We sell servo drives and small axes to builders of bench-top assembly machines, and have our motors made under contract.
We need a small AC servo motor with an encoder, to run on our present 200 V drive.

1. Rating: 30 W; 0.0955 N m continuous and 0.286 N m peak; 3,000 r/min rated, 5,000 top. The drive gives 0.44 A continuous, 1.3 A peak. No brake.
2. Mounting: 40 mm square flange, two M4 screws on a 46 mm circle put in from the motor's side, pilot 30 h7 in a bore 10 mm deep. Plain shaft, 6 h6, ending 28 mm from the flange face; our coupling grips the last 15 mm.
3. Shaft load: 68 N across, 20 mm from the flange face, and 54 N along it, either way.
4. Nothing behind the flange may pass its outline, except on the power lead's side, up to 40 mm from the axis.
5. At most 350 g with cap and leads. Rotor inertia at most 0.025 kg cm².
6. Angle known at switch-on to 15 bits over RS-485. Whole turns counted on the drive's backup cell.
7. Our existing encoder cap must fit: 30 mm deep inside, on a flat rim at least 1 mm wide, with two M2 screws 17.3 mm sideways and 10.2 mm up or down from the axis, diagonally opposite. Toward the power lead its rim has a notch 20 mm wide and 2.5 mm deep. Its cable pocket is 22.6 × 12.6 × 8 mm, with a lip outside.
8. Oil splashes the shaft side. Air reaches 40 °C. Insulation to IEC 60034-1, class B.
9. Leads 300 mm long, with our four-way power and six-way screened signal plugs, standing a 20 N pull.
10. A rating label of at least 18 × 28 mm.
11. 20,000 a year, at a works cost of 45 euros. The maker builds small motors. Its line workers can't align optics by eye, and no station may depend on it.

# The design

The rating fixes the torque: 30 W at 3,000 r/min (314 rad/s) is 0.0955 N m. The flange fixes the width, so length is what I can spend. The side load sizes the shaft, and the 45 euros decides how many pieces I can afford to join.

**Torque inside a 40 mm square**

Torque grows with rotor diameter squared times length, inertia with the fourth power times length. A rotor half as long and 1.4 times as wide gives the same torque with twice the inertia, so I stay slender: 19 mm across, 16.8 mm long. As a solid of 7.6 g/cm³ that is 36 g and ½ × 36 × 0.95² = 16 g cm². The gaps between the magnets and the light wrap take off about 3. The balance rings add about 2.4, and shaft, hub and disc bring my estimate to 0.020 kg cm².

Separate stator teeth, wound in the open, would hold more copper and shorten the stack. They would also mean twelve packs to join and true up. The cost aim decides for one closed sheet with twelve slots, wound in place by needle. The needle needs a 1 mm lane, and the longer stack is the price. There are 48 sheets of 0.35 mm, and each tooth carries 120 turns of 0.18 mm wire.

Four coils in series make 480 turns a phase. With about 0.8 T in the gap, the torque constant is 3/√2 × 2 × 480 × 0.866 × 0.8 × 0.010 × 0.0168 = 0.237 N m/A. I use 0.235. Then 0.44 A gives 0.103 N m and 1.3 A gives about 0.30 N m. Seal and bearing friction and the iron's drag must fit in the 0.008 N m between 0.103 and the rating, which is a thin margin. Their sum is still to be worked out; if it is larger, the seal needs a lighter lip or the stack more sheets. At 5,000 r/min the motor makes about 71 V between lines, well inside a 200 V supply.

A coil has 4.1 ohms, so the copper loses 3 × 0.44² × 16.4 = 9.5 W cold, 12.5 W warm. I pot the winding in epoxy to carry that heat to iron and frame, and estimate about 100 °C at the winding. Class B allows 130 °C. At peak current the copper warms by some 15 K a second, so a hot motor can hold peak torque for only about 2 s, and the drive must limit it; the buyer has yet to say whether it can. The polyester film sets that class; the wire is class F.

Eight surface magnets sit between ribs of the rotor sheets. At top speed each pulls outward with 1.3 g × 8.3 mm × 524² = 3 N, so adhesive and a glass-tape wrap hold them easily.

**A body that lets the mounting screws pass**

The M4 screws stand 23 mm from the axis. A 39 mm square body with 5 mm corners reaches 25.5 mm on the diagonal and blocks them. A round 38 mm body clears them but has no room for screws to hold it together. So two opposite corners are round and come in to 19 mm, and two stay square and carry M3 × 35 tie screws. That leaves 4 mm from each mounting screw's axis to the body: heads and spring washers of 7.6 mm pass, plain 9 mm washers do not.

The tie screws go in from the flange face. Heads at the rear would stand 3 mm high on the cap's seat and leave 0.6 mm outside them, where the cap's rim needs 1 mm. Sunk 5.4 mm, a screw ends 40.4 mm from the flange face, and one that is 0.5 mm too long still stops 0.1 mm below the seat. The heads face the oil and are bedded in sealant.

The threads are in the rear bracket's 4 mm. Tightened to 0.5 N m, a screw pulls with 0.5/(0.2 × 0.003) = 830 N, and a casing 60 K warmer adds at most 800 N. A screw 0.5 mm too short has 2.6 mm of full thread in the bracket, or about π × 3 × 2.6 × ¾ = 18 mm². That makes 90 MPa in shear, against roughly 190 MPa that A380 bears.

The frame is a 6063 extrusion, sawn and bored, between two A380 die castings. Milling the casing from bar would waste most of the metal and miss the cost aim. The frame's wall is only 0.8 mm at the round corners. The stator is shrunk in with 0.06 mm, so hoop stress averages at most 0.06/36.4 × 70 GPa = 115 MPa, against roughly 170 MPa yield; the thin corners see more, which must be worked out before release and may call for a lighter fit. At 100 °C the aluminium outgrows the steel by 0.03 mm and half the fit remains; retaining adhesive backs it.

The flat of the frame's side is 13.3 mm wide, too narrow for the label. It therefore runs on round the corner, 20.5 × 32 mm.

**Front bearing, pilot and oil**

The bearing centres are 35 mm apart and the side load hangs 21 mm ahead of the front one. The front takes 68 × 56/35 = 109 N and the rear 41 N. A 698 in front, loaded like 180 N with thrust and preload, lasts (2240/180)³ = 1,900 million turns, or 10,000 hours at 3,000 r/min; the 696 behind has less to carry. The shaft is C45. Where its 6 mm end begins, bending is 68 × 11.2 mm over 21.2 mm³, or 36 MPa; the 7 mm clip groove sees the same. Even tripled for the notch, that is far below the 250 MPa or more that C45 bears in reversed bending.

A pilot cast in one with the front bracket would save a piece, but would shut off the bearing's clip, which goes on from the side. So the pilot is a separate 6061 housing, turned with its bearing recess in one chucking. It centres on the bearing, clamps its outer ring and carries the 8 × 14 × 4 lip seal. It stands 0.3 mm off the flange, so that its three M2 screws press on the ring. Inward thrust goes through the clip and the bearing to the bracket's lip, outward thrust to those screws: with the spring's preload, about 77 N, or 26 N each. An O-ring in the housing is squeezed 0.25 mm by the machine's bore.

The rear bearing slides in its seat against a wave washer, so a warm shaft can grow.

**An encoder that needs no eye**

At 15 bits a step is 40 seconds of arc. A chip over a single magnet would be cheaper, but its error is larger and drifts with temperature, so I don't trust it to that level even when calibrated. I take a bought glass disc with tracks of 256, 255 and 240 lines. Their phases give the angle at switch-on, and splitting a line into 256 gives 16 bits. A small magnet in the end of the brass hub lets two latches count whole turns on the backup cell.

Location comes from machined seats and moulded pegs. A register on the rear bracket centres a steel plate, and pegs locate the moulded housing on the plate and the board on the housing. Only the disc is centred on the running shaft, under a camera, before its glue is set. It runs 0.8 mm from a detector that reads from 0.3 to 1.5 mm. Its tracks run true within 0.005 mm, so they may lie 0.0025 mm off centre. At 9.2 mm radius that is 56 seconds, more than a 15-bit step. The final test must store a correction for that, which it doesn't yet. From the cap's seat to the back of the plug on the encoder board is 25 mm, leaving 5 mm for the wires to turn. The lamp's wires pass outside the shield band and must be laid against it before the cap goes on.

**Leads**

Loose wires from winding to power lead would have to be threaded and insulated by hand. Instead the connection board has a finger that stands out through a notch in the frame, and the three phase cores are soldered into it in the open. A moulded cover closes over them, with a rubber bush at the lead. A cable tie, boxed in by bush and ribs, takes pull, push and twist. Earth has its own lug on bare metal. On the signal lead, a crimped ferrule bears on a rubber block in the cap's pocket.

**Assembly and service**

Rotor and front bearing go into the front bracket first, then shim, clip and seal housing. The potted stator slides over the rotor, the rear bracket follows, and the tie screws close the casing. Power lead, encoder, signal lead and label come last. Encoder and leads can be changed from outside, though a new disc must be centred and its phases stored again. A burnt winding means a new frame and stator.

**Check against the brief**

1. Speed and voltage: met by calculation. Continuous and peak torque: to be tested, the first with little in hand.
2. Mounting: met, with the washer limit above. The plain shaft end is 19 mm long.
3. Shaft loads: met, 38 MPa in the shaft with both at once (114 with the notch, against 250), and 26 N on each housing screw.
4. Outline: met; the body is 39 mm and the lead cover reaches 34 mm from the axis. The power lead leaves toward the machine's face and must turn aside within 22 mm.
5. Mass: estimated at 300 g with cap and leads, to be weighed. Inertia: met at an estimated 0.020 kg cm².
6. Angle and turn count: 16 bits by design, to be tested; an angle true to 15 bits is missed until the disc's error is corrected.
7. Cap: met. The tie screws end below its seat, which is at least 1.3 mm wide, and the encoder needs 25 mm of depth. The lead cover's seat, 18 mm wide and 2 mm proud, lies in the cap's notch. The rubber block, 23 × 13 × 8 mm, is pressed into its pocket.
8. Insulation: class B by its materials, as long as peaks on a hot motor stay under 2 s. Oil sealing and winding temperature: to be tested.
9. Lead length and plugs: met; both leads are cut to 300 mm, though the power lead is drawn shorter. The 20 N pull: to be tested.
10. Label: met, 20.5 × 32 mm.
11. Cost: not costed; pieces and labour have to be priced against the 45 euros. The closed stator, extruded frame, die castings and self-locating encoder serve it. Centring the disc is the one optical adjustment, and a camera measures it.

design.py (build123d, millimetres) builds the pieces and their assembly, and ends with product, the parts list, where each made piece names the folder of its shop programs. Its other words: bodies: what moves as one, the first standing still; joins: how the copies of a body hold; joints: a tree, each at 0 in the pose drawn; flexible: thin and springy; cables: drawn only; order: each copy with the way it comes from, and how far; show: about six seconds of the product at work; stands: false if it is held, hung or bolted down; mounted: what a wall, door or bench holds; in_place: wound, tied or threaded where it sits; yearly: how many are made in a year; spec: the ratings, loads, sizes and flows of such a product; drives: what moves each axis; tools: tool points with their payload. Part 1 of 2:

FILE: design.py
"""AC servo motor, 30 W, 200 V, 40 mm flange, with oil seal and optical encoder; the encoder cap is off."""
import math

from build123d import *


# ---- Casing
FLANGE, FLANGE_T, FLANGE_R = 40, 5, 3
MOUNT_PCD, MOUNT_D = 46, 4.5  # standard face of 40 mm servos: two M4 on a 46 circle
RELIEF_R = 4.3  # hollow for the head and washer of each mounting screw
BODY, CORNER_R, ROUND_R = 39, 5, 20.7  # two corners are square and carry the tie screws; two are round, and keep 4 from the mounting screws' axes
NECK_L, FRAME_L, REAR_T = 4.5, 27.5, 4
TIE_PCD, TIE_M, TIE_L, TIE_HOLE = 44, 3, 35, 3.4
TIE_SINK = (6, 5.4)  # the tie screws go in from the flange face; even 0.5 too long, they end below the cap's seat
FRONT_BORE, FRONT_SPIGOT_L, REAR_SPIGOT_L = 35.8, 1.2, 1.2
SPIGOT_PLAY, LEAD_IN = 0.03, 0.3
STOCK, DRAFT_OUT, DRAFT_IN = 0.5, 2, 5  # die castings
RIM_R, LIP_D, FRONT_FLOOR = 16.7, 16.5, 6.5  # inside of the front bracket
POCKET_R, POCKET_W, POCKET_ARC, POCKET_DEPTH = 13.8, 4, 68, 4
DISH_R, REAR_BOSS_D, REAR_BOSS_L, REAR_WALL = 13.2, 19, 4, 2  # inside of the rear bracket
SEAT_FLOOR, SHAFT_HOLE, REGISTER_D, REGISTER_L = 2.5, 8, 12, 1  # the register centres the encoder
PAD_W, PAD_L, PAD_TOP, PAD_FOOT = 18, 6, 21.5, 14.6  # seat of the junction cover
CAP_HOLE = (17.3, 10.2)  # M2 for the encoder cap, which seats on the milled rear face round the plate
LEAD_SLOT_W, LEAD_SLOT_L, LEAD_SLOT_R = 11, 4.5, 2  # open to the frame's rear end
LABEL_W, LABEL_T, LABEL_WRAP, LABEL_AT = 20.5, 0.1, 52, -21.5

# ---- Boss
PILOT_D, PILOT_L, NOSE_D, BOSS_L = 30, 2.5, 29.6, 8  # pilot 30 h7, standard face of 40 mm servos
O_RING, GROOVE_W, GROOVE_AT = (27.5, 1.5), 2, 6.3
SEAL = (8, 14, 4)  # lip seal
CLIP_ROOM_D, CLIP_ROOM_L, SEAL_STOP_D = 16, 3.4, 11
BOSS_PCD, BOSS_SCREW_L, BOSS_SINK = 22.5, 10, (4, 2.2)  # the screws go in from the front, their heads sunk
CLAMP_GAP = 0.3  # to the flange face: the screws bear on the outer ring even if it is 0.12 narrow and both seats are 0.05 deep

# ---- Shaft and bearings
SHAFT_D, SHAFT_OUT = 6, 28  # 6 h6, plain
SHOULDER_PROUD = 0.8  # a coupling stops this far from the boss
SEAL_TRACK = 7.92  # 8 h11, for the lip seal; the front bearing passes over it without touching
CENTRE_D = 2  # centre holes
FRONT_BEARING, FRONT_RACE, BEARING_PROUD = (8, 19, 6), 11.5, 2  # 698, fixed
REAR_BEARING, REAR_RACE = (6, 15, 5), 8.9  # 696, floating
BEARING_FIT = 0.004  # k5
CLIP, CLIP_PLAY, SHIM = (7, 14, 0.9), 0.05, (11, 8, 0.2)  # DIN 6799; the shim is picked to leave no play behind it
WAVE_D, WAVE_ID, WAVE_T, WAVE_PRESS = 14.8, 11, 0.2, 0.1
CORE_SEAT, KNURL_FIT, CORE_LEAD = 10, 0.06, 9.8
COLLAR_D, COLLAR_L, ABUTMENT_D, NECK_D = 12, 1.5, 7.6, 5.9
STUB_D, STUB_L, STUB_PLAY, FLAT_DEPTH, FLAT_L = 5, 10, 0.01, 0.5, 9.2

# ---- Stator: 12 teeth, star connection
TEETH, SHEET, SHEETS = 12, 0.35, 48
STATOR_D, STATOR_BORE, SHRINK_FIT, STACK_AT = 36.4, 20, 0.06, 3
TOOTH_W, TIP, ROOT, MOUTH, SLOT_R = 2.5, 10.8, 16, 1.6, 0.2
SEAMS, SEAM_D = 4, 1.2  # grooves for the welds of the stack
LOCKS, LOCK_D, LOCK_H, STATOR_LOCK_R = 4, 0.8, 0.15, 16.6  # half-sheared pegs that lock each sheet to the next
FILM_T, FILM_RING_D, FILM_L, FILM_GAP, FILM_NOTCH = 0.19, 35, 6.3, 2, (10, 2.2)  # polyester insulation, class B
LINER_PLAY, LINER_MOUTH, WEDGE_W = 0.01, 1.2, 3
END_T, END_D, END_BORE = 1.5, 35.5, 20.1  # the liners stand out of the stack by END_T at each end
CHEEK_H, CHEEK_IN_W, CHEEK_OUT_W, FRONT_CHEEK_D = 3.8, 3.6, 6.4, 33.4
GATE_FLAT = 0.4  # off the front insulator's rim
PIN_R, PIN_D, PIN_L, PIN_POINT, PIN_FIT, PIN_DEPTH = 16.8, 0.8, 4.2, 0.1, 0.02, 2.2
COIL_IN, COIL_OUT, NEEDLE_LANE, TAIL_D = 11.4, 15.75, 1, 0.3
WIRE_D, TURNS = 0.18, 120  # 4.1 ohms a coil; with its enamel the wire fills 60% of the room beside the needle's lane
STAR_D, STAR_BORE, STAR_T, STAR_AT, STAR_HOLE = 35.8, 21, 1, 4.5, 1  # connection board
FINGER_W, FINGER_TOP, FINGER_R, LEAD_PITCH, LEAD_HOLE = 8.8, 32, 0.8, 4, 1  # its finger takes the leads under the junction cover
EARTH_NOTCH, EARTH_NOTCH_H = (0.5, 21), 8  # the earth core passes the finger here
RESIN_COVER, RESIN_L = 0.8, 6.1  # over the front end of the winding, and behind the stack, 0.2 short of the rear bracket's film

# ---- Rotor: 8 poles
POLES, CORE_D, RIB_W, RIB_H, ROTOR_LOCK_R = 8, 14.4, 1.2, 0.5, 6.2
MAGNET_T, MAGNET_L, MAGNET_ARC, WRAP_T = 2.1, 16.5, 34, 0.2  # shorter than the shortest stack; the arc of least cogging
RING_D, RING_T = 18, 1.5  # balance rings

# ---- Encoder; its angles run from the near side over the top
PLATE_D, PLATE_T, PLATE_PCD, PLATE_ANGLES, PLATE_HOLE, PLATE_SCREW_L = 35, 2.5, 30.6, (45, 225), 2.7, 6
ENCODER_D, ENCODER_H, ENCODER_WALL, SKIRT_D, SKIRT_H = 34, 12.8, 1.3, 25.5, 3
COLUMN_R, COLUMN_D, COLUMN_ANGLES, COLUMN_HOLE, BOARD_SCREW_L = 14.4, 4.2, (135, 315), 2.2, 16
PEG_R, PEG_HOLE, PEG_L, PEG_PLAY, PEG_ANGLES = 11.6, 2, 1.5, 0.05, (180, 270)  # they locate the housing on the plate
BOARD_PEG_HOLE, BOARD_PEG_ANGLES, PEG_RIB = 1.5, (55, 215), (2.8, 1.8)  # they locate the board on the housing
KEY_NOTCH, WIRE_NOTCH, WIRE_ANGLE = 5, 5, 110
POINTER_W, POINTER_H, POINTER_ANGLE = 4.5, 2.6, 20
TRACK_R, LAMP_AT, TUBE_D, TUBE_TOP = 9.2, 4.4, 5.6, 9.6
DISC_D, DISC_BORE, DISC_T, DISC_AT, DISC_PLAY = 24, 8, 0.7, 10.3, 0.2  # it runs 0.8 from the detector, which reads it from 0.3 to 1.5
HUB_D, HUB_L, HUB_FLANGE_D, HUB_FLANGE_T, HUB_HOLE, SET_AT, SET_M, SET_L = 10, 12, 12, 1, 12, 2.5, 2.5, 3
TURN_MAGNET, TURN_MAGNET_PLAY = (6, 1.5), 0.05
BAND_R, BAND_T, BAND_W, BAND_GAP, SEAM_ANGLE = 17.25, 0.3, 5.3, 4, 170  # flat under each tab
TAB_W, TAB_LIP, TAB_R = 5, 1.7, 0.15
BAND_HOLE, BAND_HOLE_ANGLE = 1.8, 199
BOARD_T, BOARD_HOLE = 1.2, 0.75
HEADER, HEADER_AT, WAYS, WAY_PITCH, HEADER_WALL, HEADER_FLOOR = (4.5, 13.9, 6), 11, 6, 2, 0.5, 1.2  # JST PH
CONTACT_D, PLUG_HEAD = 0.6, 2.5
LAMP_PADS = ((-3.6, 13.6), (-5.6, 12.9))

# ---- Junction cover and leads
COVER_L, COVER_H, EAVE_H, ROOF_L, ROOF_W, COVER_R, COVER_WALL = 20.5, 12.5, 9, 18, 11, 2, 1.2
LUG_CORE, LUG_FLOOR = 3.2, 1.5
LUG_H, RECESS_L, RECESS_W, COVER_SCREW_AT, COVER_SCREW_Y, COVER_SCREW_L = 6, 5.4, 5, 3, 6.3, 10
EARTH_AT, EARTH_SCREW_L, EARTH_LUG_T, EARTH_REACH, EARTH_WASHER = 2, 5, 0.5, 3.6, (5, 2.2, 0.5)
EARTH_TURN, EARTH_TILT, EARTH_BARREL = -30, 20, (1.9, 1.1, 2.5)
STRAP_W, STRAP_T, STRAP_HEAD = 1.8, 0.9, 3.2  # cable tie
STOP_T, STOP_FOOT, STOP_PLAY, LEDGE_W = 0.8, 4.5, 0.1, 3.8  # ribs of the cover and a ledge of the bush, which box the tie in
POWER_D, POWER_AT, CORE_WIRE = 5, 7.2, 1.5
TONGUE_W, BUSH_COLLAR, BUSH_LEG, SQUEEZE, SADDLE_SQUEEZE = 6.8, (9, 2), 2, 0.25, 0.5
SLEEVE_D, SLEEVE_L = 7, 10.5
SIGNAL_D, SIGNAL_WIRE, SIGNAL_TUBE, LAMP_WIRE = 5.5, 0.9, 3.6, 0.8
BLOCK, BLOCK_R, BLOCK_OFFSET = (23, 13, 8), (5, 1), 1
FERRULE_D, FERRULE_L, FERRULE_AT = 6.5, 5, -3
POWER_PLUG, POWER_PITCH, SIGNAL_PLUG = (9.8, 9.8, 23.7), 4.14, (18, 11, 26)

# ---- Threads: pitch, and how deep the blind M2 holes are tapped and drilled
PITCH = {2: 0.4, 2.5: 0.45, 3: 0.5}
BOSS_TAP, PAD_TAP = (4.8, 5.5), (4.8, 5.8)

# ---- Stations along the shaft, from the flange face
AXIS_Z = FLANGE / 2
STACK = SHEET * SHEETS
X_FRAME = -FLANGE_T - NECK_L
X_JOINT = X_FRAME - FRAME_L
X_REAR = X_JOINT - REAR_T
X_STACK = X_FRAME - STACK_AT
X_STACK_END = X_STACK - STACK
X_FRONT_BEARING = BEARING_PROUD - FRONT_BEARING[2]
X_REAR_BEARING = X_JOINT - SEAT_FLOOR + 1
X_STAR = X_STACK_END - STAR_AT
X_ENCODER = X_REAR - PLATE_T
X_HUB = X_ENCODER + SET_AT - SKIRT_H / 2
X_DISC = X_ENCODER - DISC_AT
X_BOARD = X_ENCODER - ENCODER_H
X_HEADER = X_BOARD - BOARD_T
X_COVER = X_JOINT - PAD_L + COVER_L / 2
Z_COVER = AXIS_Z + PAD_TOP

TOOTH_PITCH = 360 / TEETH
TOOTH_ANGLES = [TOOTH_PITCH * (k + 0.5) for k in range(TEETH)]
PIN_ANGLES = [a + side * TOOTH_PITCH / 4 for a in TOOTH_ANGLES for side in (-1, 1)]
SEAM_ANGLES = TOOTH_ANGLES[1::TEETH // SEAMS]
POLE_ANGLES = [360 / POLES * k for k in range(POLES)]
STATOR_LOCK_ANGLES = TOOTH_ANGLES[::TEETH // LOCKS]
ROTOR_LOCK_ANGLES = [a + 180 / POLES for a in POLE_ANGLES[::POLES // LOCKS]]
LEAD_HOLES = [(x * LEAD_PITCH / 2, PAD_TOP + POWER_AT + y * LEAD_PITCH / 2) for x, y in ((1, 1), (-1, 1), (-1, -1))]  # U, V, W
TIE_ANGLES, MOUNT_ANGLES, BOSS_ANGLES = (45, 225), (135, 315), (90, 210, 330)
WAY_Y = [WAY_PITCH * (k - (WAYS - 1) / 2) for k in range(WAYS)]
PAD_HOLES = [(-COVER_SCREW_Y, COVER_SCREW_AT - PAD_L), (0, -EARTH_AT), (COVER_SCREW_Y, COVER_SCREW_AT - PAD_L)]
BASE = (Align.CENTER, Align.CENTER, Align.MIN)
TOP = (Align.CENTER, Align.CENTER, Align.MAX)


def polar(r, angle):
    return (r * math.cos(math.radians(angle)), r * math.sin(math.radians(angle)))


def ring_of(r, angles):
    return [polar(r, a) for a in angles]


def lean(depth, angle):
    return depth * math.tan(math.radians(angle))


def section(points):
    """Half section of a round piece: (radius, z) corners."""
    with BuildSketch(Plane.XZ) as half:
        Polygon(*points, align=None)
    return half.sketch


def body_outline(grow=0.0, pad=False):
    """The section of the casing, with or without the seat of the junction cover."""
    r = BODY / 2 + grow
    with BuildSketch() as outline:
        Rectangle(2 * r, 2 * r)
        fillet([v for v in outline.vertices() if v.X * v.Y < 0], ROUND_R + grow)
        fillet([v for v in outline.vertices() if v.X * v.Y > r * r - 1], CORNER_R + grow)
        if pad:
            Rectangle(PAD_W + 2 * grow, PAD_TOP + STOCK + grow, align=(Align.CENTER, Align.MIN))
    return outline.sketch


def blind_thread(d, tapped, drilled):
    """A blind tapped hole, down from z = 0."""
    core = (d - PITCH[d]) / 2
    with BuildPart() as hole:
        revolve(section([(0, 0), (d / 2, 0), (d / 2, -tapped), (core, -tapped), (core, -drilled), (0, -drilled - lean(core, 20))]), Axis.Z)
    return hole.part


def plain_ring(outer, inner, height):
    with BuildPart() as ring:
        Cylinder(outer / 2, height, align=BASE)
        Hole(inner / 2)
    return ring.part


# ================================================================ casing
def front_casting():
    """The front bracket as it leaves the die; the flange face is z = 0."""
    end = X_FRAME - FRONT_SPIGOT_L - STOCK
    with BuildPart() as casting:
        with BuildSketch(Plane.XY.offset(STOCK)):
            RectangleRounded(FLANGE, FLANGE, FLANGE_R)
        extrude(amount=-FLANGE_T - STOCK, taper=DRAFT_OUT)
        extrude(Plane.XY.offset(-FLANGE_T) * body_outline(lean(NECK_L, DRAFT_OUT)), amount=-NECK_L - STOCK, taper=DRAFT_OUT)
        with Locations((0, 0, X_FRAME - STOCK)):
            Cone(FRONT_BORE / 2 + STOCK - lean(FRONT_SPIGOT_L, DRAFT_IN), FRONT_BORE / 2 + STOCK, FRONT_SPIGOT_L, align=TOP)
        with Locations([(*p, -FLANGE_T) for p in ring_of(MOUNT_PCD / 2, MOUNT_ANGLES)]):
            Cone(RELIEF_R + lean(NECK_L + STOCK, DRAFT_OUT), RELIEF_R, NECK_L + STOCK, align=TOP, mode=Mode.SUBTRACT)
        with Locations((0, 0, -FRONT_FLOOR)):
            Cone(RIM_R + lean(-FRONT_FLOOR - end, DRAFT_IN), RIM_R, -FRONT_FLOOR - end, align=TOP, mode=Mode.SUBTRACT)
        with BuildSketch(Plane.XY.offset(-FRONT_FLOOR)):
            for a in BOSS_ANGLES:
                SlotArc(Edge.make_circle(POCKET_R, start_angle=a + 60 - POCKET_ARC / 2, end_angle=a + 60 + POCKET_ARC / 2), POCKET_W)
        extrude(amount=POCKET_DEPTH, dir=(0, 0, 1), taper=DRAFT_IN, mode=Mode.SUBTRACT)
        fillet(casting.edges().filter_by_position(Axis.Z, POCKET_DEPTH - FRONT_FLOOR - 0.1, POCKET_DEPTH - FRONT_FLOOR + 0.1), 0.8)
        seat, lip = FRONT_BEARING[1] / 2 - STOCK, LIP_D / 2 - STOCK
        revolve(section([(0, STOCK), (seat, STOCK), (seat - 0.3, X_FRONT_BEARING + STOCK), (lip, X_FRONT_BEARING + STOCK), (lip - 0.2, -FRONT_FLOOR), (0, -FRONT_FLOOR)]), Axis.Z, mode=Mode.SUBTRACT)
    return casting.part


def make_front_bracket():
    spigot, seat, end = (FRONT_BORE - SPIGOT_PLAY) / 2, FRONT_BEARING[1] / 2, X_FRAME - FRONT_SPIGOT_L
    with BuildPart() as bracket:
        add(front_casting())
        revolve(section([(0, 1), (FLANGE, 1), (FLANGE, 0), (seat + LEAD_IN, 0), (seat, -LEAD_IN), (seat, X_FRONT_BEARING), (LIP_D / 2, X_FRONT_BEARING),
                         (LIP_D / 2, end), (spigot - LEAD_IN, end), (spigot, end + LEAD_IN), (spigot, X_FRAME), (FLANGE, X_FRAME), (FLANGE, end - 1), (0, end - 1)]), Axis.Z, mode=Mode.SUBTRACT)
        with Locations(ring_of(MOUNT_PCD / 2, MOUNT_ANGLES)):
            Hole(MOUNT_D / 2)
        with Locations(ring_of(TIE_PCD / 2, TIE_ANGLES)):
            CounterBoreHole(TIE_HOLE / 2, TIE_SINK[0] / 2, TIE_SINK[1])
        with Locations(ring_of(BOSS_PCD / 2, BOSS_ANGLES)):
            add(blind_thread(2, *BOSS_TAP), mode=Mode.SUBTRACT)
    return bracket.part


def lead_slot():
    """The notch in the frame's top for the connection board's finger; the frame's rear end is z = 0."""
    with BuildPart() as slot:
        with BuildSketch(Plane.XZ):
            RectangleRounded(LEAD_SLOT_W, 2 * LEAD_SLOT_L, LEAD_SLOT_R)
        extrude(amount=-BODY)
    return slot.part


def make_frame():
    """Extruded tube; its rear end is z = 0, and the stator stops on the step of its bore."""
    wide, narrow, step = STATOR_D / 2, FRONT_BORE / 2, FRAME_L - STACK_AT
    with BuildPart() as frame:
        extrude(body_outline(), amount=FRAME_L)
        revolve(section([(0, 0), (wide + LEAD_IN, 0), (wide, LEAD_IN), (wide, step), (narrow, step), (narrow, FRAME_L - LEAD_IN), (narrow + LEAD_IN, FRAME_L), (0, FRAME_L)]), Axis.Z, mode=Mode.SUBTRACT)
        with Locations(ring_of(TIE_PCD / 2, TIE_ANGLES)):
            Hole(TIE_HOLE / 2)
        add(lead_slot(), mode=Mode.SUBTRACT)
    return frame.part


def rear_casting():
    """The rear bracket as it leaves the die; the joint face is z = 0."""
    boss, seat, hole, floor = REAR_BOSS_D / 2, REAR_BEARING[1] / 2 - STOCK, SHAFT_HOLE / 2, REAR_WALL - REAR_T
    spigot, top, back = STATOR_D / 2 + STOCK, REAR_SPIGOT_L + STOCK, -REAR_T - STOCK
    register, shrunk = REGISTER_D / 2 + STOCK, lean(STOCK - back, DRAFT_OUT)
    with BuildPart() as casting:
        extrude(Plane.XY.offset(STOCK) * body_outline(pad=True), amount=back - STOCK, taper=DRAFT_OUT)
        with BuildSketch(Plane.XY.offset(back)):
            with Locations((0, PAD_FOOT)):
                Rectangle(PAD_W - 2 * shrunk, PAD_TOP + STOCK - PAD_FOOT - shrunk, align=(Align.CENTER, Align.MIN))
        extrude(amount=-PAD_L - back, taper=DRAFT_OUT)
        revolve(section([(0, STOCK), (spigot, STOCK), (spigot - 0.1, top), (0, top)]), Axis.Z)
        revolve(section([(0, back), (register, back), (register - 0.05, -REAR_T - REGISTER_L), (0, -REAR_T - REGISTER_L)]), Axis.Z)
        revolve(section([(0, floor), (DISH_R - lean(top - floor, DRAFT_IN), floor), (DISH_R, top), (0, top)]), Axis.Z, mode=Mode.SUBTRACT)
        revolve(section([(0, floor), (boss + lean(REAR_BOSS_L + STOCK - floor, DRAFT_OUT), floor), (boss, REAR_BOSS_L + STOCK), (0, REAR_BOSS_L + STOCK)]), Axis.Z)
        fillet(casting.edges().filter_by(GeomType.CIRCLE).filter_by_position(Axis.Z, floor - 0.1, floor + 0.1), 0.8)
        revolve(section([(0, REAR_BOSS_L + STOCK), (seat + 0.1, REAR_BOSS_L + STOCK), (seat - 0.3, STOCK - SEAT_FLOOR), (hole - 0.3, STOCK - SEAT_FLOOR),
                         (hole - 0.6, -REAR_T - REGISTER_L), (0, -REAR_T - REGISTER_L)]), Axis.Z, mode=Mode.SUBTRACT)
        fillet([e for e in casting.edges().filter_by(GeomType.CIRCLE) if abs(e.radius - seat + 0.3) < 0.01], 0.8)
    return casting.part


def make_rear_bracket():
    spigot, seat, hole, over = (STATOR_D - SPIGOT_PLAY) / 2, REAR_BEARING[1] / 2, SHAFT_HOLE / 2, REAR_BOSS_L + 1
    register, end = (REGISTER_D - SPIGOT_PLAY) / 2, -REAR_T - REGISTER_L
    with BuildPart() as rear_cut:
        revolve(section([(register, -REAR_T), (FLANGE, -REAR_T), (FLANGE, end - 1), (register - LEAD_IN - 1, end - 1), (register, end + LEAD_IN)]), Axis.Z)
        with Locations((0, PAD_FOOT, 0)):
            Box(PAD_W, FLANGE, 4 * PAD_L, align=(Align.CENTER, Align.MIN, Align.CENTER), mode=Mode.SUBTRACT)
    with BuildPart() as bracket:
        add(rear_casting())
        add(rear_cut.part, mode=Mode.SUBTRACT)
        revolve(section([(0, over), (FLANGE, over), (FLANGE, 0), (spigot, 0), (spigot, REAR_SPIGOT_L - LEAD_IN), (spigot - LEAD_IN, REAR_SPIGOT_L), (DISH_R - 1, REAR_SPIGOT_L),
                         (DISH_R - 1, REAR_BOSS_L), (seat + LEAD_IN, REAR_BOSS_L), (seat, REAR_BOSS_L - LEAD_IN), (seat, -SEAT_FLOOR), (hole, -SEAT_FLOOR), (hole, -PAD_L), (0, -PAD_L)]), Axis.Z, mode=Mode.SUBTRACT)
        with Locations((0, PAD_TOP + 1, 0)):
            Box(BODY, 2, 4 * PAD_L, mode=Mode.SUBTRACT)
        with Locations(ring_of(TIE_PCD / 2, TIE_ANGLES)):
            Hole(TIE_M / 2)
        with Locations(ring_of(PLATE_PCD / 2, MOUNT_ANGLES)):
            Hole(2.5 / 2)
        with Locations(CAP_HOLE, (-CAP_HOLE[0], -CAP_HOLE[1])):
            Hole(2 / 2)
        with Locations([Location((x, PAD_TOP, z), (-90, 0, 0)) for x, z in PAD_HOLES]):
            add(blind_thread(2, *PAD_TAP), mode=Mode.SUBTRACT)
    return bracket.part


def boss_outside():
    pilot, nose, groove = PILOT_D / 2, NOSE_D / 2, O_RING[0] / 2
    return [(pilot - 0.1, CLAMP_GAP), (pilot, CLAMP_GAP + 0.1), (pilot, PILOT_L - 0.2), (nose, PILOT_L), (nose, GROOVE_AT - GROOVE_W / 2), (groove, GROOVE_AT - GROOVE_W / 2),
            (groove, GROOVE_AT + GROOVE_W / 2), (nose, GROOVE_AT + GROOVE_W / 2), (nose, BOSS_L - LEAD_IN), (nose - LEAD_IN, BOSS_L)]


def make_seal_housing():
    """The bright boss: it centres on the front bearing, clamps its outer ring and carries the lip seal."""
    seal, seat = SEAL[1] / 2, FRONT_BEARING[1] / 2
    with BuildPart() as housing:
        revolve(section([*boss_outside(), (seal + LEAD_IN, BOSS_L), (seal, BOSS_L - LEAD_IN), (seal, BOSS_L - SEAL[2]), (SEAL_STOP_D / 2, BOSS_L - SEAL[2]), (SEAL_STOP_D / 2, CLIP_ROOM_L),
                         (CLIP_ROOM_D / 2, CLIP_ROOM_L), (CLIP_ROOM_D / 2, BEARING_PROUD), (seat, BEARING_PROUD), (seat, CLAMP_GAP + LEAD_IN), (seat + LEAD_IN, CLAMP_GAP)]), Axis.Z)
        with Locations([(*p, BOSS_L) for p in ring_of(BOSS_PCD / 2, BOSS_ANGLES)]):
            CounterBoreHole(COLUMN_HOLE / 2, BOSS_SINK[0] / 2, BOSS_SINK[1])
    return housing.part


def make_label():
    """Blank rating label; it runs up the flat side and onto the round corner."""
    with BuildPart() as label:
        Box(BODY - ROUND_R - CORNER_R, LABEL_W, LABEL_T, align=(Align.MAX, Align.CENTER, Align.MIN))
        revolve(label.faces().sort_by(Axis.X)[-1], Axis((0, 0, ROUND_R + LABEL_T), (0, -1, 0)), LABEL_WRAP)
    return label.part


# ================================================================ stator
def slot_corners(inset=0.0, mouth=True):
    """One slot, about +X, drawn in from the iron by inset; the mouth runs out into the bore."""
    c, s = polar(1, TOOTH_PITCH / 2)
    flank = TOOTH_W / 2 + inset
    half = [(u * c + flank * s, u * s - flank * c) for u in (TIP + inset, ROOT - inset)]
    lip = (TIP + inset - MOUTH / 2 * s) / c
    half = [(STATOR_BORE / 2 - 1, MOUTH / 2), (lip, MOUTH / 2), *half] if mouth else half
    return [*([] if mouth else [((TIP + inset) / c, 0)]), *[(x, -y) for x, y in half], ((ROOT - inset) / c, 0), *half[::-1]]


def slot_openings(height):
    """All twelve slots, up from z = 0."""
    with BuildPart() as openings:
        with BuildSketch(mode=Mode.PRIVATE) as slot:
            Polygon(*slot_corners(), align=None)
            fillet([v for v in slot.vertices() if abs(v.Y) > MOUTH], SLOT_R)
        with BuildSketch():
            with PolarLocations(0, TEETH):
                add(slot.sketch)
        extrude(amount=height)
    return openings.part


def make_stator_lamination():
    with BuildPart() as lamination:
        Cylinder((STATOR_D + SHRINK_FIT) / 2, SHEET, align=BASE)
        Hole(STATOR_BORE / 2)
        add(slot_openings(SHEET), mode=Mode.SUBTRACT)
        with Locations(ring_of(STATOR_D / 2, SEAM_ANGLES)):
            Hole(SEAM_D / 2)
        with Locations(ring_of(STATOR_LOCK_R, STATOR_LOCK_ANGLES)):
            Cylinder(LOCK_D / 2, SHEET + LOCK_H, align=BASE)
            Cylinder(LOCK_D / 2, LOCK_H, align=BASE, mode=Mode.SUBTRACT)
    return lamination.part


LINER = LINER_PLAY + FILM_T
LINER_L = STACK + 2 * END_T
WEDGE_AT = (TIP + LINER - polar(LINER_MOUTH / 2, TOOTH_PITCH / 2)[1]) / polar(1, TOOTH_PITCH / 2)[0]


def make_slot_liner():
    """One unbroken film round the slot on +X, from lip to lip and right through the stack and both insulators."""
    with BuildPart() as liner:
        with BuildSketch(mode=Mode.PRIVATE) as inside:
            Polygon(*slot_corners(LINER, mouth=False), align=None)
            fillet(inside.vertices(), FILM_T)
        with BuildSketch() as wall:
            Polygon(*slot_corners(LINER_PLAY, mouth=False), align=None)
            fillet(wall.vertices(), 2 * FILM_T)
            add(inside.sketch, mode=Mode.SUBTRACT)
            Rectangle(TIP + ROOT, LINER_MOUTH, mode=Mode.SUBTRACT)
        extrude(amount=LINER_L)
    return liner.part


def make_slot_wedge():
    """Pushed in behind the liner's lips after winding, it shuts the slot's mouth."""
    with BuildPart() as wedge:
        with BuildSketch():
            RectangleRounded(LINER_L, WEDGE_W, 0.5)
        extrude(amount=FILM_T)
    return wedge.part


def insulator(inner_h, cheek_d):
    """End plate on z = 0, with two cheeks on each tooth; they reach over the liners' ends and keep them in."""
    with BuildPart() as piece:
        Cylinder(END_D / 2, END_T, align=BASE)
        Hole(END_BORE / 2)
        add(slot_openings(END_T), mode=Mode.SUBTRACT)
        for at, side, width, height in ((TIP + LINER, Align.MAX, CHEEK_IN_W, inner_h), (ROOT - LINER, Align.MIN, CHEEK_OUT_W, CHEEK_H)):
            with BuildSketch(Plane.XY.offset(END_T)):
                with PolarLocations(at, TEETH, TOOTH_ANGLES[0]):
                    Rectangle(2 * END_T, width, align=(side, Align.CENTER))
                Circle(cheek_d / 2, mode=Mode.INTERSECT)
                Circle(END_BORE / 2, mode=Mode.SUBTRACT)
            extrude(amount=height - END_T, taper=0.6)
    return piece.part


def make_front_insulator():
    """It is gated on a flat of its rim, so that the gate's stub clears the frame's bore."""
    with BuildPart() as piece:
        add(insulator(CHEEK_H, FRONT_CHEEK_D))
        with Locations((END_D / 2, 0, 0)):
            Box(2 * GATE_FLAT, END_D, END_T, align=BASE, mode=Mode.SUBTRACT)
    return piece.part


def make_rear_insulator():
    """Its outer cheeks take the terminal pins, the connection board rests on its inner cheeks, and the last sheet's pegs clock it."""
    with BuildPart() as piece:
        add(insulator(STAR_AT, END_D))
        with Locations([(*p, CHEEK_H) for p in ring_of(PIN_R, PIN_ANGLES)]):
            Hole((PIN_D - PIN_FIT) / 2, PIN_DEPTH)
        with Locations(ring_of(STATOR_LOCK_R, STATOR_LOCK_ANGLES)):
            Cylinder(LOCK_D / 2 + 0.1, 2 * LOCK_H, align=BASE, mode=Mode.SUBTRACT)
    return piece.part


def make_coil():
    """The winding of the tooth on +X, with both tails twisted triple and wrapped round their pins on the -z side."""
    flank, end = TOOTH_W / 2 + LINER, LINER_L / 2
    lane = NEEDLE_LANE / 2 / polar(1, TOOTH_PITCH / 2)[0]
    wrap_z = -STACK / 2 - (CHEEK_H + STAR_AT) / 2
    with BuildPart() as coil:
        for u in (COIL_IN, COIL_OUT):
            build = lean(u, TOOTH_PITCH / 2) - lane - flank
            with BuildSketch(Plane.YZ.offset(u)):
                RectangleRounded(2 * (flank + build), 2 * (end + build), build)
        loft()
        Box(2 * ROOT, 2 * flank, 2 * end, mode=Mode.SUBTRACT)
        for x, y in ring_of(PIN_R, (-TOOTH_PITCH / 4, TOOTH_PITCH / 4)):
            rise = COIL_OUT - 2 * TAIL_D
            with Locations((rise, y, wrap_z - TAIL_D / 2)):
                Cylinder(TAIL_D / 2, -wrap_z - end - 0.5, align=BASE)
            with Locations(Location((rise, y, wrap_z), (0, 90, 0))):
                Cylinder(TAIL_D / 2 - 0.02, x - rise, align=BASE)
            with Locations((x, y, wrap_z)):
                Cylinder(PIN_D / 2 + TAIL_D, 2 * TAIL_D)
                Cylinder(PIN_D / 2 + 0.02, 2 * TAIL_D, mode=Mode.SUBTRACT)
    return coil.part


def make_terminal_pin():
    """The end in the insulator is knurled."""
    with BuildPart() as pin:
        Cylinder(PIN_D / 2, PIN_L, align=BASE)
        chamfer(pin.edges().filter_by(GeomType.CIRCLE), PIN_POINT)
    return pin.part


def star_outline():
    """A ring with a finger, which stands out through the frame's notch."""
    with BuildSketch() as outline:
        Circle(STAR_D / 2)
        Rectangle(FINGER_W, FINGER_TOP, align=(Align.CENTER, Align.MIN))
        with Locations(EARTH_NOTCH):
            Rectangle(FINGER_W, EARTH_NOTCH_H, align=(Align.MIN, Align.MIN), mode=Mode.SUBTRACT)
        fillet([v for v in outline.vertices() if v.Y > STAR_BORE / 2], FINGER_R)
        Circle(STAR_BORE / 2, mode=Mode.SUBTRACT)
    return outline.sketch


def make_connection_board():
    """Joins the four coils of each phase in series, and the three phases in a star; the leads run straight into its finger."""
    with BuildPart() as board:
        extrude(star_outline(), amount=STAR_T)
        with Locations(ring_of(PIN_R, PIN_ANGLES)):
            Hole(STAR_HOLE / 2)
        with Locations(LEAD_HOLES):
            Hole(LEAD_HOLE / 2)
    return board.part


def open_hoop(inner_r, t, width, gap):
    """A strip rolled about Z, open by gap degrees at +X."""
    with BuildPart() as hoop:
        revolve(section([(inner_r, 0), (inner_r + t, 0), (inner_r + t, width), (inner_r, width)]).rotate(Axis.Z, gap / 2), Axis.Z, 360 - gap)
    return hoop.part


def make_insulating_sleeve():
    """Lines the frame all round the pins and the board; the board's finger passes through its notch."""
    with BuildPart() as sleeve:
        add(open_hoop(STATOR_D / 2 - FILM_T, FILM_T, FILM_L, FILM_GAP))
        with Locations((0, 0, FILM_L)):
            Box(STATOR_D, *FILM_NOTCH, align=(Align.MAX, Align.CENTER, Align.MAX), mode=Mode.SUBTRACT)
    return sleeve.part


def make_insulating_ring():
    return plain_ring(FILM_RING_D, STAR_BORE, FILM_T)


def make_potting():
    """Epoxy cast under vacuum round a mandrel: it buries coils, pins and board, fills the frame's notch, and leads the heat to the iron. The stack's rear end is z = 0."""
    # It also fills every small gap in the slots
    bore, lined, front = STATOR_BORE / 2, STATOR_D / 2 - FILM_T, -STACK - CHEEK_H - RESIN_COVER
    coil, joint = make_coil(), X_STACK_END - X_JOINT
    with BuildPart() as notch:
        extrude(Rot(0, 0, 90) * body_outline(), amount=RESIN_L)
        add(Pos(0, 0, joint) * lead_slot(), mode=Mode.INTERSECT)
        Cylinder(bore + 1, RESIN_L, align=BASE, mode=Mode.SUBTRACT)
        add(Rot(0, 0, 270) * make_insulating_sleeve(), mode=Mode.SUBTRACT)
    with BuildPart() as resin:
        revolve(section([(bore, END_T), (lined, END_T), (lined, RESIN_L), (bore, RESIN_L)]), Axis.Z)
        revolve(section([(bore, front), (FRONT_CHEEK_D / 2 - 0.1, front), (FRONT_CHEEK_D / 2 + 0.1, -STACK - END_T), (bore, -STACK - END_T)]), Axis.Z)
        add(notch.part)
        for start, end, width in ((bore + 0.1, TIP + 0.1, MOUTH - 0.1), (WEDGE_AT + FILM_T + 0.05, ROOT, NEEDLE_LANE - 0.1)):
            with BuildSketch(Plane.XY.offset(END_T)):
                with PolarLocations((start + end) / 2, TEETH):
                    Rectangle(end - start, width)
            extrude(amount=-LINER_L)
        add([make_rear_insulator(), Pos(0, 0, -STACK) * Rot(0, 180, 0) * make_front_insulator(), Pos(0, 0, STAR_AT) * make_connection_board()], mode=Mode.SUBTRACT)
        with Locations([Pos(0, 0, -STACK / 2) * Rot(0, 0, a) * Rot(180, 0, 0) for a in TOOTH_ANGLES]):
            add(coil, mode=Mode.SUBTRACT)
        with Locations([(*p, CHEEK_H - PIN_DEPTH) for p in ring_of(PIN_R, PIN_ANGLES)]):
            Cylinder(STAR_HOLE / 2 + 0.05, PIN_L, align=BASE, mode=Mode.SUBTRACT)
    return resin.part


# ================================================================ rotor
X_RING = X_STACK_END - RING_T
X_STUB_END = X_HUB - STUB_L
X_CLIP = BEARING_PROUD + SHIM[2]
X_GROOVE = X_CLIP - CLIP_PLAY
X_ABUTMENT = X_REAR_BEARING + REAR_BEARING[2]
X_SHOULDER = BOSS_L + SHOULDER_PROUD
X_SEAL_END = X_SHOULDER - 1


def shaft_front():
    """(radius, z) from the tip to the collar."""
    out, track, journal, seat = SHAFT_D / 2, SEAL_TRACK / 2, (FRONT_BEARING[0] + BEARING_FIT) / 2, (CORE_SEAT + KNURL_FIT) / 2
    return [(out - 0.4, SHAFT_OUT), (out, SHAFT_OUT - 0.4), (out, X_SHOULDER), (track - 0.35, X_SHOULDER), (track, X_SEAL_END), (track, X_GROOVE + CLIP[2]), (journal, X_CLIP), (journal, X_FRONT_BEARING),
            (CORE_LEAD / 2 - 0.2, X_FRONT_BEARING), (CORE_LEAD / 2, X_FRONT_BEARING - 0.2), (CORE_LEAD / 2, X_STACK + RING_T + 0.5), (seat, X_STACK + RING_T), (seat, X_RING), (COLLAR_D / 2, X_RING)]


def shaft_rear():
    """(radius, z) from the encoder end to the collar."""
    stub, journal = (STUB_D - STUB_PLAY) / 2, (REAR_BEARING[0] + BEARING_FIT) / 2
    return [(stub - LEAD_IN, X_STUB_END), (stub, X_STUB_END + LEAD_IN), (stub, X_HUB), (NECK_D / 2, X_HUB), (NECK_D / 2, X_REAR_BEARING - 0.5), (journal, X_REAR_BEARING - 0.2),
            (journal, X_ABUTMENT), (ABUTMENT_D / 2, X_ABUTMENT), (ABUTMENT_D / 2, X_RING - COLLAR_L), (COLLAR_D / 2, X_RING - COLLAR_L)]


def make_shaft():
    """z = 0 lies in the flange face. The seat of the rotor core is knurled. The stub's flat runs out at its end and guides the hub, which stops on the shoulder."""
    with BuildPart() as shaft:
        sink = lean(CENTRE_D / 2, 60)
        revolve(section([(0, SHAFT_OUT - sink), (CENTRE_D / 2, SHAFT_OUT), *shaft_front(), *shaft_rear()[::-1], (CENTRE_D / 2, X_STUB_END), (0, X_STUB_END + sink)]), Axis.Z)
        with Locations((0, 0, X_GROOVE)):
            add(plain_ring(COLLAR_D, CLIP[0], CLIP[2] + CLIP_PLAY), mode=Mode.SUBTRACT)
        with Locations((FLAT_DEPTH - STUB_D / 2, 0, X_STUB_END)):
            Box(1, STUB_D, FLAT_L, align=(Align.MAX, Align.CENTER, Align.MIN), mode=Mode.SUBTRACT)
    return shaft.part


def rotor_sheet():
    """The ribs space the magnets."""
    with BuildPart() as sheet:
        with BuildSketch():
            Circle(CORE_D / 2)
            with PolarLocations(CORE_D / 2, POLES, 180 / POLES):
                Rectangle(2 * RIB_H, RIB_W)
            Circle(CORE_SEAT / 2, mode=Mode.SUBTRACT)
        extrude(amount=SHEET)
    return sheet.part


def make_rotor_lamination():
    """Its pegs lock into the next sheet, so that the core leaves the die as one pack with its ribs in line."""
    with BuildPart() as lamination:
        add(rotor_sheet())
        with Locations(ring_of(ROTOR_LOCK_R, ROTOR_LOCK_ANGLES)):
            Cylinder(LOCK_D / 2, SHEET + LOCK_H, align=BASE)
            Cylinder(LOCK_D / 2, LOCK_H, align=BASE, mode=Mode.SUBTRACT)
    return lamination.part


def make_rotor_end_lamination():
    """Pierced where the others have pegs, it ends the pack."""
    with BuildPart() as lamination:
        add(rotor_sheet())
        with Locations(ring_of(ROTOR_LOCK_R, ROTOR_LOCK_ANGLES)):
            Hole(LOCK_D / 2)
    return lamination.part


def make_balance_ring():
    """Holds the stack at each end, and is drilled when the rotor is balanced."""
    with BuildPart() as ring:
        add(plain_ring(RING_D, CORE_SEAT, RING_T))
        chamfer(ring.edges().filter_by(GeomType.CIRCLE), LEAD_IN)
    return ring.part


def make_magnet():
    inner = CORE_D / 2 + 0.02
    with BuildPart() as magnet:
        revolve(section([(inner, 0), (CORE_D / 2 + MAGNET_T, 0), (CORE_D / 2 + MAGNET_T, MAGNET_L), (inner, MAGNET_L)]).rotate(Axis.Z, -MAGNET_ARC / 2), Axis.Z, MAGNET_ARC)
    return magnet.part


def make_rotor_wrap():
    return plain_ring(CORE_D + 2 * (MAGNET_T + WRAP_T), CORE_D + 2 * MAGNET_T, STACK)


# ================================================================ encoder; z points away from the shaft end
PLATE_FLAT = PAD_FOOT - 0.3
HUB_SEAT = X_HUB - X_DISC
TAB_BEND = ENCODER_H + BOARD_T - SKIRT_H


def make_encoder_plate():
    """Bore and peg holes are reamed in one jig: they carry the shaft's axis over to the housing."""
    with BuildPart() as plate:
        with BuildSketch():
            Circle(PLATE_D / 2)
            with Locations((0, PLATE_FLAT)):
                Rectangle(PLATE_D, PLATE_D, align=(Align.CENTER, Align.MIN), mode=Mode.SUBTRACT)
        extrude(amount=PLATE_T)
        Hole(REGISTER_D / 2)
        with Locations(ring_of(PLATE_PCD / 2, PLATE_ANGLES)):
            Hole(PLATE_HOLE / 2)
        with Locations(ring_of(PEG_R, PEG_ANGLES)):
            Hole(PEG_HOLE / 2)
        with Locations(ring_of(COLUMN_R, COLUMN_ANGLES)):
            Hole(2 / 2)
    return plate.part


def lamp_pocket():
    """The lamp's flange and body go in from below."""
    with BuildPart() as pocket:
        revolve(section([(0, SKIRT_H), (2.05, SKIRT_H), (2, LAMP_AT + 1), (1.65, LAMP_AT + 1), (1.6, TUBE_TOP), (0, TUBE_TOP)]), Axis.Z)
    return pocket.part


def make_encoder_housing():
    """A cup on a skirt: the key reaches the hub's set screw through one notch, the lamp's wires leave by the other."""
    # Register and pegs bring the detector within 0.15 of the tracks, which are 0.8 apart; nothing is set by hand
    outer, skirt, floor = ENCODER_D / 2, SKIRT_D / 2, SKIRT_H + ENCODER_WALL
    up, down = lean(ENCODER_H - SKIRT_H, 0.6), lean(SKIRT_H, 1)
    with BuildPart() as housing:
        revolve(section([(HUB_HOLE / 2, SKIRT_H), (skirt - ENCODER_WALL, SKIRT_H), (skirt - ENCODER_WALL + down, 0), (skirt - down, 0), (skirt, SKIRT_H), (outer, SKIRT_H),
                         (outer - up, ENCODER_H), (outer - ENCODER_WALL + up, ENCODER_H), (outer - ENCODER_WALL, floor), (HUB_HOLE / 2, floor)]), Axis.Z)
        for angle, width in ((0, KEY_NOTCH), (WIRE_ANGLE, WIRE_NOTCH)):
            with BuildSketch():
                with PolarLocations(skirt, 1, angle):
                    Rectangle(2 * SKIRT_H, width)
            extrude(amount=SKIRT_H, taper=10, mode=Mode.SUBTRACT)
        with Locations([(*p, SKIRT_H) for p in ring_of(COLUMN_R, COLUMN_ANGLES)]):
            Cone(COLUMN_D / 2, COLUMN_D / 2 - up, ENCODER_H - SKIRT_H, align=BASE)
            Cone(COLUMN_D / 2 - down, COLUMN_D / 2, SKIRT_H, align=TOP)
            Cone(COLUMN_HOLE / 2, COLUMN_HOLE / 2 + up, ENCODER_H - SKIRT_H, align=BASE, mode=Mode.SUBTRACT)
            Cone(COLUMN_HOLE / 2 + down, COLUMN_HOLE / 2, SKIRT_H, align=TOP, mode=Mode.SUBTRACT)
        with Locations(ring_of(PEG_R, PEG_ANGLES)):
            Cone(PEG_HOLE / 2 + 0.25, PEG_HOLE / 2 + 0.25 + down, SKIRT_H, align=BASE)
            Cylinder((PEG_HOLE - PEG_PLAY) / 2, PEG_L, align=TOP)
        with BuildSketch(Plane.XY.offset(floor)):
            with Locations([Rot(0, 0, a) * Pos(COLUMN_R - PEG_RIB[1] / 2, 0) for a in BOARD_PEG_ANGLES]):
                Rectangle(*PEG_RIB, align=(Align.MIN, Align.CENTER))
        extrude(amount=ENCODER_H - floor, taper=0.6)
        with Locations([(*p, ENCODER_H) for p in ring_of(COLUMN_R, BOARD_PEG_ANGLES)]):
            Cylinder((BOARD_PEG_HOLE - PEG_PLAY) / 2, BOARD_T, align=BASE)
        chamfer(housing.edges().group_by(Axis.Z)[0] + housing.edges().group_by(Axis.Z)[-1], LEAD_IN)
        with BuildSketch(Plane.YZ.rotated((0, 0, POINTER_ANGLE)).offset(outer - 0.2)):
            Polygon((-POINTER_W / 2, SKIRT_H), (-0.4, SKIRT_H - POINTER_H), (0.4, SKIRT_H - POINTER_H), (POINTER_W / 2, SKIRT_H), align=None)
        extrude(amount=-ENCODER_WALL)
        with Locations((0, TRACK_R, floor)):
            Cone(TUBE_D / 2, TUBE_D / 2 - lean(TUBE_TOP - floor, 1), TUBE_TOP - floor, align=BASE)
        with Locations((0, TRACK_R, 0)):
            add(lamp_pocket(), mode=Mode.SUBTRACT)
    return housing.part


def hub_outside():
    hub, flange, seat = HUB_D / 2, HUB_FLANGE_D / 2, (DISC_BORE - DISC_PLAY) / 2
    return [(hub - LEAD_IN, 0), (hub, LEAD_IN), (hub, HUB_SEAT - HUB_FLANGE_T), (flange, HUB_SEAT - HUB_FLANGE_T), (flange, HUB_SEAT), (seat, HUB_SEAT), (seat, HUB_L - 0.2), (seat - 0.2, HUB_L)]


def make_hub():
    """Its flange carries the disc, and its end the magnet by which whole turns are counted."""
    pocket, floor = (TURN_MAGNET[0] + TURN_MAGNET_PLAY) / 2, HUB_L - TURN_MAGNET[1]
    with BuildPart() as hub:
        revolve(section([*hub_outside(), (pocket + 0.2, HUB_L), (pocket, HUB_L - 0.2), (pocket, floor), (STUB_D / 2, floor), (STUB_D / 2, 0.2), (STUB_D / 2 + 0.2, 0)]), Axis.Z)
        with Locations(Location((0, 0, SET_AT), (0, 90, 0))):
            Cylinder(SET_M / 2, HUB_D, align=BASE, mode=Mode.SUBTRACT)
    return hub.part


def make_code_disc():
    return plain_ring(DISC_D, DISC_BORE, DISC_T)


def make_turn_magnet():
    with BuildPart() as magnet:
        Cylinder(TURN_MAGNET[0] / 2, TURN_MAGNET[1], align=BASE)
    return magnet.part


def make_lamp():
    with BuildPart() as lamp:
        Cylinder(3 / 2, 5.16, align=BASE)
        fillet(lamp.edges().sort_by(Axis.Z)[-1], 1.45)
        Cylinder(3.8 / 2, 1, align=BASE)
        with Locations((-1.27, 0), (1.27, 0)):
            Box(0.5, 0.5, 4, align=TOP)
    return lamp.part


def make_shield_band():
    """Screens the detector. Its two flats spring against the housing, and the lips of their tabs are soldered to the board's ground."""
    flat = ENCODER_D / 2
    with BuildPart() as band:
        with BuildSketch(mode=Mode.PRIVATE) as inside:
            Circle(BAND_R)
            Rectangle(2 * BAND_R, 2 * flat, mode=Mode.INTERSECT)
        with BuildSketch():
            Circle(BAND_R + BAND_T)
            Rectangle(2 * (BAND_R + BAND_T), 2 * (flat + BAND_T), mode=Mode.INTERSECT)
        extrude(amount=BAND_W)
        extrude(inside.sketch, amount=BAND_W, mode=Mode.SUBTRACT)
        Box(ENCODER_D, lean(BAND_R, BAND_GAP), BAND_W, align=(Align.MIN, Align.CENTER, Align.MIN), mode=Mode.SUBTRACT)
        with BuildSketch(Plane.YZ) as tabs:
            Polygon((flat, BAND_W), (flat + BAND_T, BAND_W), (flat + BAND_T, TAB_BEND + BAND_T), (flat - TAB_LIP, TAB_BEND + BAND_T), (flat - TAB_LIP, TAB_BEND), (flat, TAB_BEND), align=None)
            fillet(tabs.vertices().group_by(Axis.X)[-1].sort_by(Axis.Y)[-1], TAB_R + BAND_T)
            mirror(about=Plane.YZ)
        extrude(amount=TAB_W / 2, both=True)
        with Locations(Pos(0, 0, BAND_W / 2) * Rot(0, 0, BAND_HOLE_ANGLE) * Rot(0, 90, 0)):
            Cylinder(BAND_HOLE / 2, ENCODER_D, align=BASE, mode=Mode.SUBTRACT)
    return band.part


def make_encoder_board():
    with BuildPart() as board:
        Cylinder(ENCODER_D / 2, BOARD_T, align=BASE)
        with Locations(ring_of(COLUMN_R, COLUMN_ANGLES)):
            Hole(COLUMN_HOLE / 2)
        with Locations(ring_of(COLUMN_R, BOARD_PEG_ANGLES)):
            Hole(BOARD_PEG_HOLE / 2)
        with Locations([(HEADER_AT, y) for y in WAY_Y] + list(LAMP_PADS)):
            Hole(BOARD_HOLE / 2)
    return board.part


def make_header():
    """Six-way shrouded header; the slot in its wall keys the plug."""
    with BuildPart() as header:
        Box(*HEADER, align=BASE)
        with Locations((0, 0, HEADER_FLOOR)):
            Box(HEADER[0] - 2 * HEADER_WALL, HEADER[1] - 2 * HEADER_WALL, HEADER[2], align=BASE, mode=Mode.SUBTRACT)
        with Locations((-HEADER[0] / 2, 0, HEADER[2] / 2)):
            Box(2, 3 * WAY_PITCH, HEADER[2], align=BASE, mode=Mode.SUBTRACT)
        with Locations([(0, y, -BOARD_T - 0.6) for y in WAY_Y]):
            Cylinder(CONTACT_D / 2, HEADER[2], align=BASE)
    return header.part


def make_encoder_plug():
    with BuildPart() as plug:
        with Locations((0, 0, HEADER_FLOOR)):
            Box(HEADER[0] - 2 * HEADER_WALL - 0.1, HEADER[1] - 2 * HEADER_WALL - 0.1, HEADER[2] - HEADER_FLOOR, align=BASE)
        with Locations((0, 0, HEADER[2])):
            Box(HEADER[0], HEADER[1], PLUG_HEAD, align=BASE)
            Box(HEADER[0] / 2, 3 * WAY_PITCH - 0.2, HEADER[2] / 2 - 0.2, align=(Align.MAX, Align.CENTER, Align.MAX))
        with Locations([(0, y, HEADER_FLOOR) for y in WAY_Y]):
            Cylinder(CONTACT_D / 2 - 0.01, HEADER[2] - HEADER_FLOOR, align=BASE, mode=Mode.SUBTRACT)
        with Locations([(0, y, HEADER[2] + PLUG_HEAD) for y in WAY_Y]):
            Box(1.8, 1.4, 1.5, align=TOP, mode=Mode.SUBTRACT)
    return plug.part


# ================================================================ junction cover and leads
BUSH_FACE = COVER_L / 2 - 0.2
BUSH_NECK = COVER_L / 2 - COVER_WALL - 0.9
STRAP_AT = BUSH_NECK - BUSH_COLLAR[1] - STRAP_HEAD / 2
STRAP_CLEAR = POWER_D / 2 + STRAP_T + 2 * STOP_PLAY


def hood(inset):
    """The cover's outside, or the room inside it."""
    draft = lean(EAVE_H, 1)
    rows = [(0, COVER_L - 2 * inset, PAD_W - 2 * inset), (EAVE_H - 0.4 * inset, COVER_L - 2 * (inset + draft), PAD_W - 2 * (inset + draft)),
            (COVER_H - inset, ROOF_L - 1.4 * inset, ROOF_W - 0.8 * inset)]
    with BuildPart() as shape:
        for z, length, width in rows:
            with BuildSketch(Plane.XY.offset(z)):
                RectangleRounded(length, width, COVER_R - inset)
        loft(ruled=True)
    return shape.part


def cover_corners(grow):
    """The two rear corners, which are sunk for the screws."""
    with BuildSketch() as corners:
        with Locations([(-COVER_L / 2, side * PAD_W / 2) for side in (-1, 1)]):
            RectangleRounded(2 * (RECESS_L + grow), 2 * (RECESS_W + grow), 1 + grow)
    return corners.sketch


def cover_body():
    """The cover's outside, with its recesses."""
    with BuildPart() as body:
        add(hood(0))
        extrude(Plane.XY.offset(LUG_H) * cover_corners(0), amount=COVER_H, taper=-1, mode=Mode.SUBTRACT)
    return body.part

def tongue(grow=0.0, x=0.0):
    """The round-topped notch in the cover's front wall, across X."""
    with BuildSketch(Plane.YZ.offset(x)) as notch:
        with Locations((0, POWER_AT)):
            Circle(TONGUE_W / 2 + grow)
        Polygon((-TONGUE_W / 2 - grow - 0.15, 0), (TONGUE_W / 2 + grow + 0.15, 0), (TONGUE_W / 2 + grow, POWER_AT), (-TONGUE_W / 2 - grow, POWER_AT), align=None)
    return notch.sketch


def make_junction_cover():
    """Two ribs stand behind the cable tie, so that the lead can't be pushed in; a third lies on its head, against twist."""
    beside = POWER_D / 2 + 3 * STOP_PLAY
    ribs = ((STRAP_AT - STRAP_HEAD / 2 - STOP_PLAY, beside, STOP_FOOT, Align.MIN), (STRAP_AT - STRAP_W / 2 - STOP_PLAY, -beside, STOP_FOOT, Align.MAX),
            (STRAP_AT + STRAP_W / 2, STRAP_CLEAR, POWER_AT + STRAP_HEAD / 2 + STOP_PLAY, Align.MIN))
    with BuildPart() as room:
        add(hood(COVER_WALL))
        extrude(cover_corners(COVER_WALL), amount=COVER_H, taper=-1, mode=Mode.SUBTRACT)
        for x, y, foot, side in ribs:
            with BuildSketch(Plane.XY.offset(foot)):
                with Locations((x, y)):
                    Rectangle(STOP_T, PAD_W / 2, align=(Align.MAX, side))
            extrude(amount=COVER_H, taper=-0.6, mode=Mode.SUBTRACT)
    with BuildPart() as cover:
        add(cover_body())
        add(room.part, mode=Mode.SUBTRACT)
        extrude(tongue(x=COVER_L / 4), amount=COVER_L, mode=Mode.SUBTRACT)
        with Locations([(COVER_SCREW_AT - COVER_L / 2, side * COVER_SCREW_Y) for side in (-1, 1)]):
            Cone(COLUMN_HOLE / 2 + lean(LUG_H, 1), COLUMN_HOLE / 2, LUG_H, align=BASE, mode=Mode.SUBTRACT)
            Cone(LUG_CORE / 2 + lean(LUG_H, 1), LUG_CORE / 2, LUG_H - LUG_FLOOR, align=BASE, mode=Mode.SUBTRACT)
    return cover.part


def make_lead_bush():
    """Rubber saddle between frame and cover, in the cover's coordinates; its tongue grips the power lead, and the cable tie's head lies on its ledge."""
    back, width = PAD_L - COVER_L / 2, PAD_W - 0.6
    with BuildPart() as bush:
        with BuildSketch(Plane.YZ.offset(back)):
            with Locations((0, SADDLE_SQUEEZE)):
                Rectangle(width, PAD_L, align=(Align.CENTER, Align.MAX))
            with Locations((0, -PAD_TOP)):
                add(body_outline(), mode=Mode.SUBTRACT)
        extrude(amount=BUSH_FACE - back)
        with Locations((BUSH_NECK - BUSH_COLLAR[1], 0, 0)):
            Box(COVER_L, width - 2 * BUSH_LEG, 2 * PAD_L, align=(Align.MAX, Align.CENTER, Align.CENTER), mode=Mode.SUBTRACT)
        extrude(tongue(SQUEEZE / 2, BUSH_NECK), amount=BUSH_FACE - BUSH_NECK)
        with Locations((BUSH_NECK, 0, 0)):
            Box(BUSH_COLLAR[1], BUSH_COLLAR[0], POWER_AT + (TONGUE_W + SQUEEZE) / 2 + 0.1, align=(Align.MAX, Align.CENTER, Align.MIN))
        with Locations((BUSH_NECK, STRAP_CLEAR, BODY / 2 - PAD_TOP)):
            Box(BUSH_COLLAR[1] + STRAP_HEAD - STOP_PLAY, LEDGE_W, PAD_TOP - BODY / 2 + POWER_AT - STRAP_HEAD / 2, align=(Align.MAX, Align.MIN, Align.MIN))
        with Locations(Location((0, 0, POWER_AT), (0, 90, 0))):
            Cylinder((POWER_D - SQUEEZE) / 2, COVER_L, align=BASE, mode=Mode.SUBTRACT)
    return bush.part


def make_cable_tie():
    """Drawn tight on the power lead behind the bush's collar, it takes pull, push and twist; the lead passes along Z."""
    with BuildPart() as tie:
        Cylinder(POWER_D / 2 + STRAP_T, STRAP_W)
        with Locations((POWER_D / 2 + STRAP_T / 2, 0, 0)):
            Box(STRAP_HEAD, STRAP_HEAD, STRAP_HEAD, align=(Align.MIN, Align.CENTER, Align.CENTER))
        Hole(POWER_D / 2)
    return tie.part


def make_earth_lug():
    """Ring terminal with its barrel bent up."""
    with BuildPart() as lug:
        Cylinder(4.2 / 2, EARTH_LUG_T, align=BASE)
        Box(EARTH_REACH + 1, 2, EARTH_LUG_T, align=(Align.MIN, Align.CENTER, Align.MIN))
        Hole(COLUMN_HOLE / 2)
        with Locations(Location((EARTH_REACH, 0, EARTH_LUG_T), (0, EARTH_TILT, 0))):
            add(plain_ring(*EARTH_BARREL))
    return lug.part


def make_cable_block():
    """The rubber exit of the encoder cap; the signal lead passes along Z."""
    with BuildPart() as block:
        with BuildSketch() as outline:
            with Locations((-BLOCK_OFFSET, 0)):
                Rectangle(*BLOCK[:2])
            fillet(outline.vertices().group_by(Axis.X)[0], BLOCK_R[0])
            fillet(outline.vertices().group_by(Axis.X)[-1], BLOCK_R[1])
        extrude(amount=BLOCK[2])
        fillet(block.edges().filter_by(Plane.XY), 0.6)
        Hole((SIGNAL_D - SQUEEZE) / 2)
        Hole(FERRULE_D / 2 - 0.05, FERRULE_L + FERRULE_AT)
    return block.part


def make_ferrule():
    """Crimped on the signal lead's screen and seated in the block, it takes the pull."""
    return plain_ring(FERRULE_D, SIGNAL_D, FERRULE_L)


def make_shrink_sleeve():
    return plain_ring(SLEEVE_D, POWER_D, SLEEVE_L)


def make_power_plug():
    """Four ways with keyed noses and a latch; the wires enter at z = 0."""
    w, h, length = POWER_PLUG
    with BuildPart() as plug:
        Box(w, h, length / 2, align=BASE)
        with BuildSketch(Plane.XY.offset(length / 2)):
            with GridLocations(POWER_PITCH, POWER_PITCH, 2, 2):
                Circle(1.8)
            with Locations((POWER_PITCH / 2, POWER_PITCH / 2)):
                Rectangle(3.6, 3.6)
        extrude(amount=length / 2)
        with BuildSketch(Plane.YZ):
            Polygon((h / 2, 9), (h / 2 + 1.4, 9), (h / 2 + 1.8, 3), (h / 2 + 3, 3), (h / 2 + 2.6, 20), (h / 2 + 0.4, 19), (h / 2 + 1.4, 17.5), (h / 2 + 1.4, 11), (h / 2, 11), align=None)
        extrude(amount=1.7, both=True)
        for z, depth in ((0, 4), (length, 8)):
            with Locations((0, 0, z)):
                with GridLocations(POWER_PITCH, POWER_PITCH, 2, 2):
                    Hole(1.2, depth)
    return plug.part
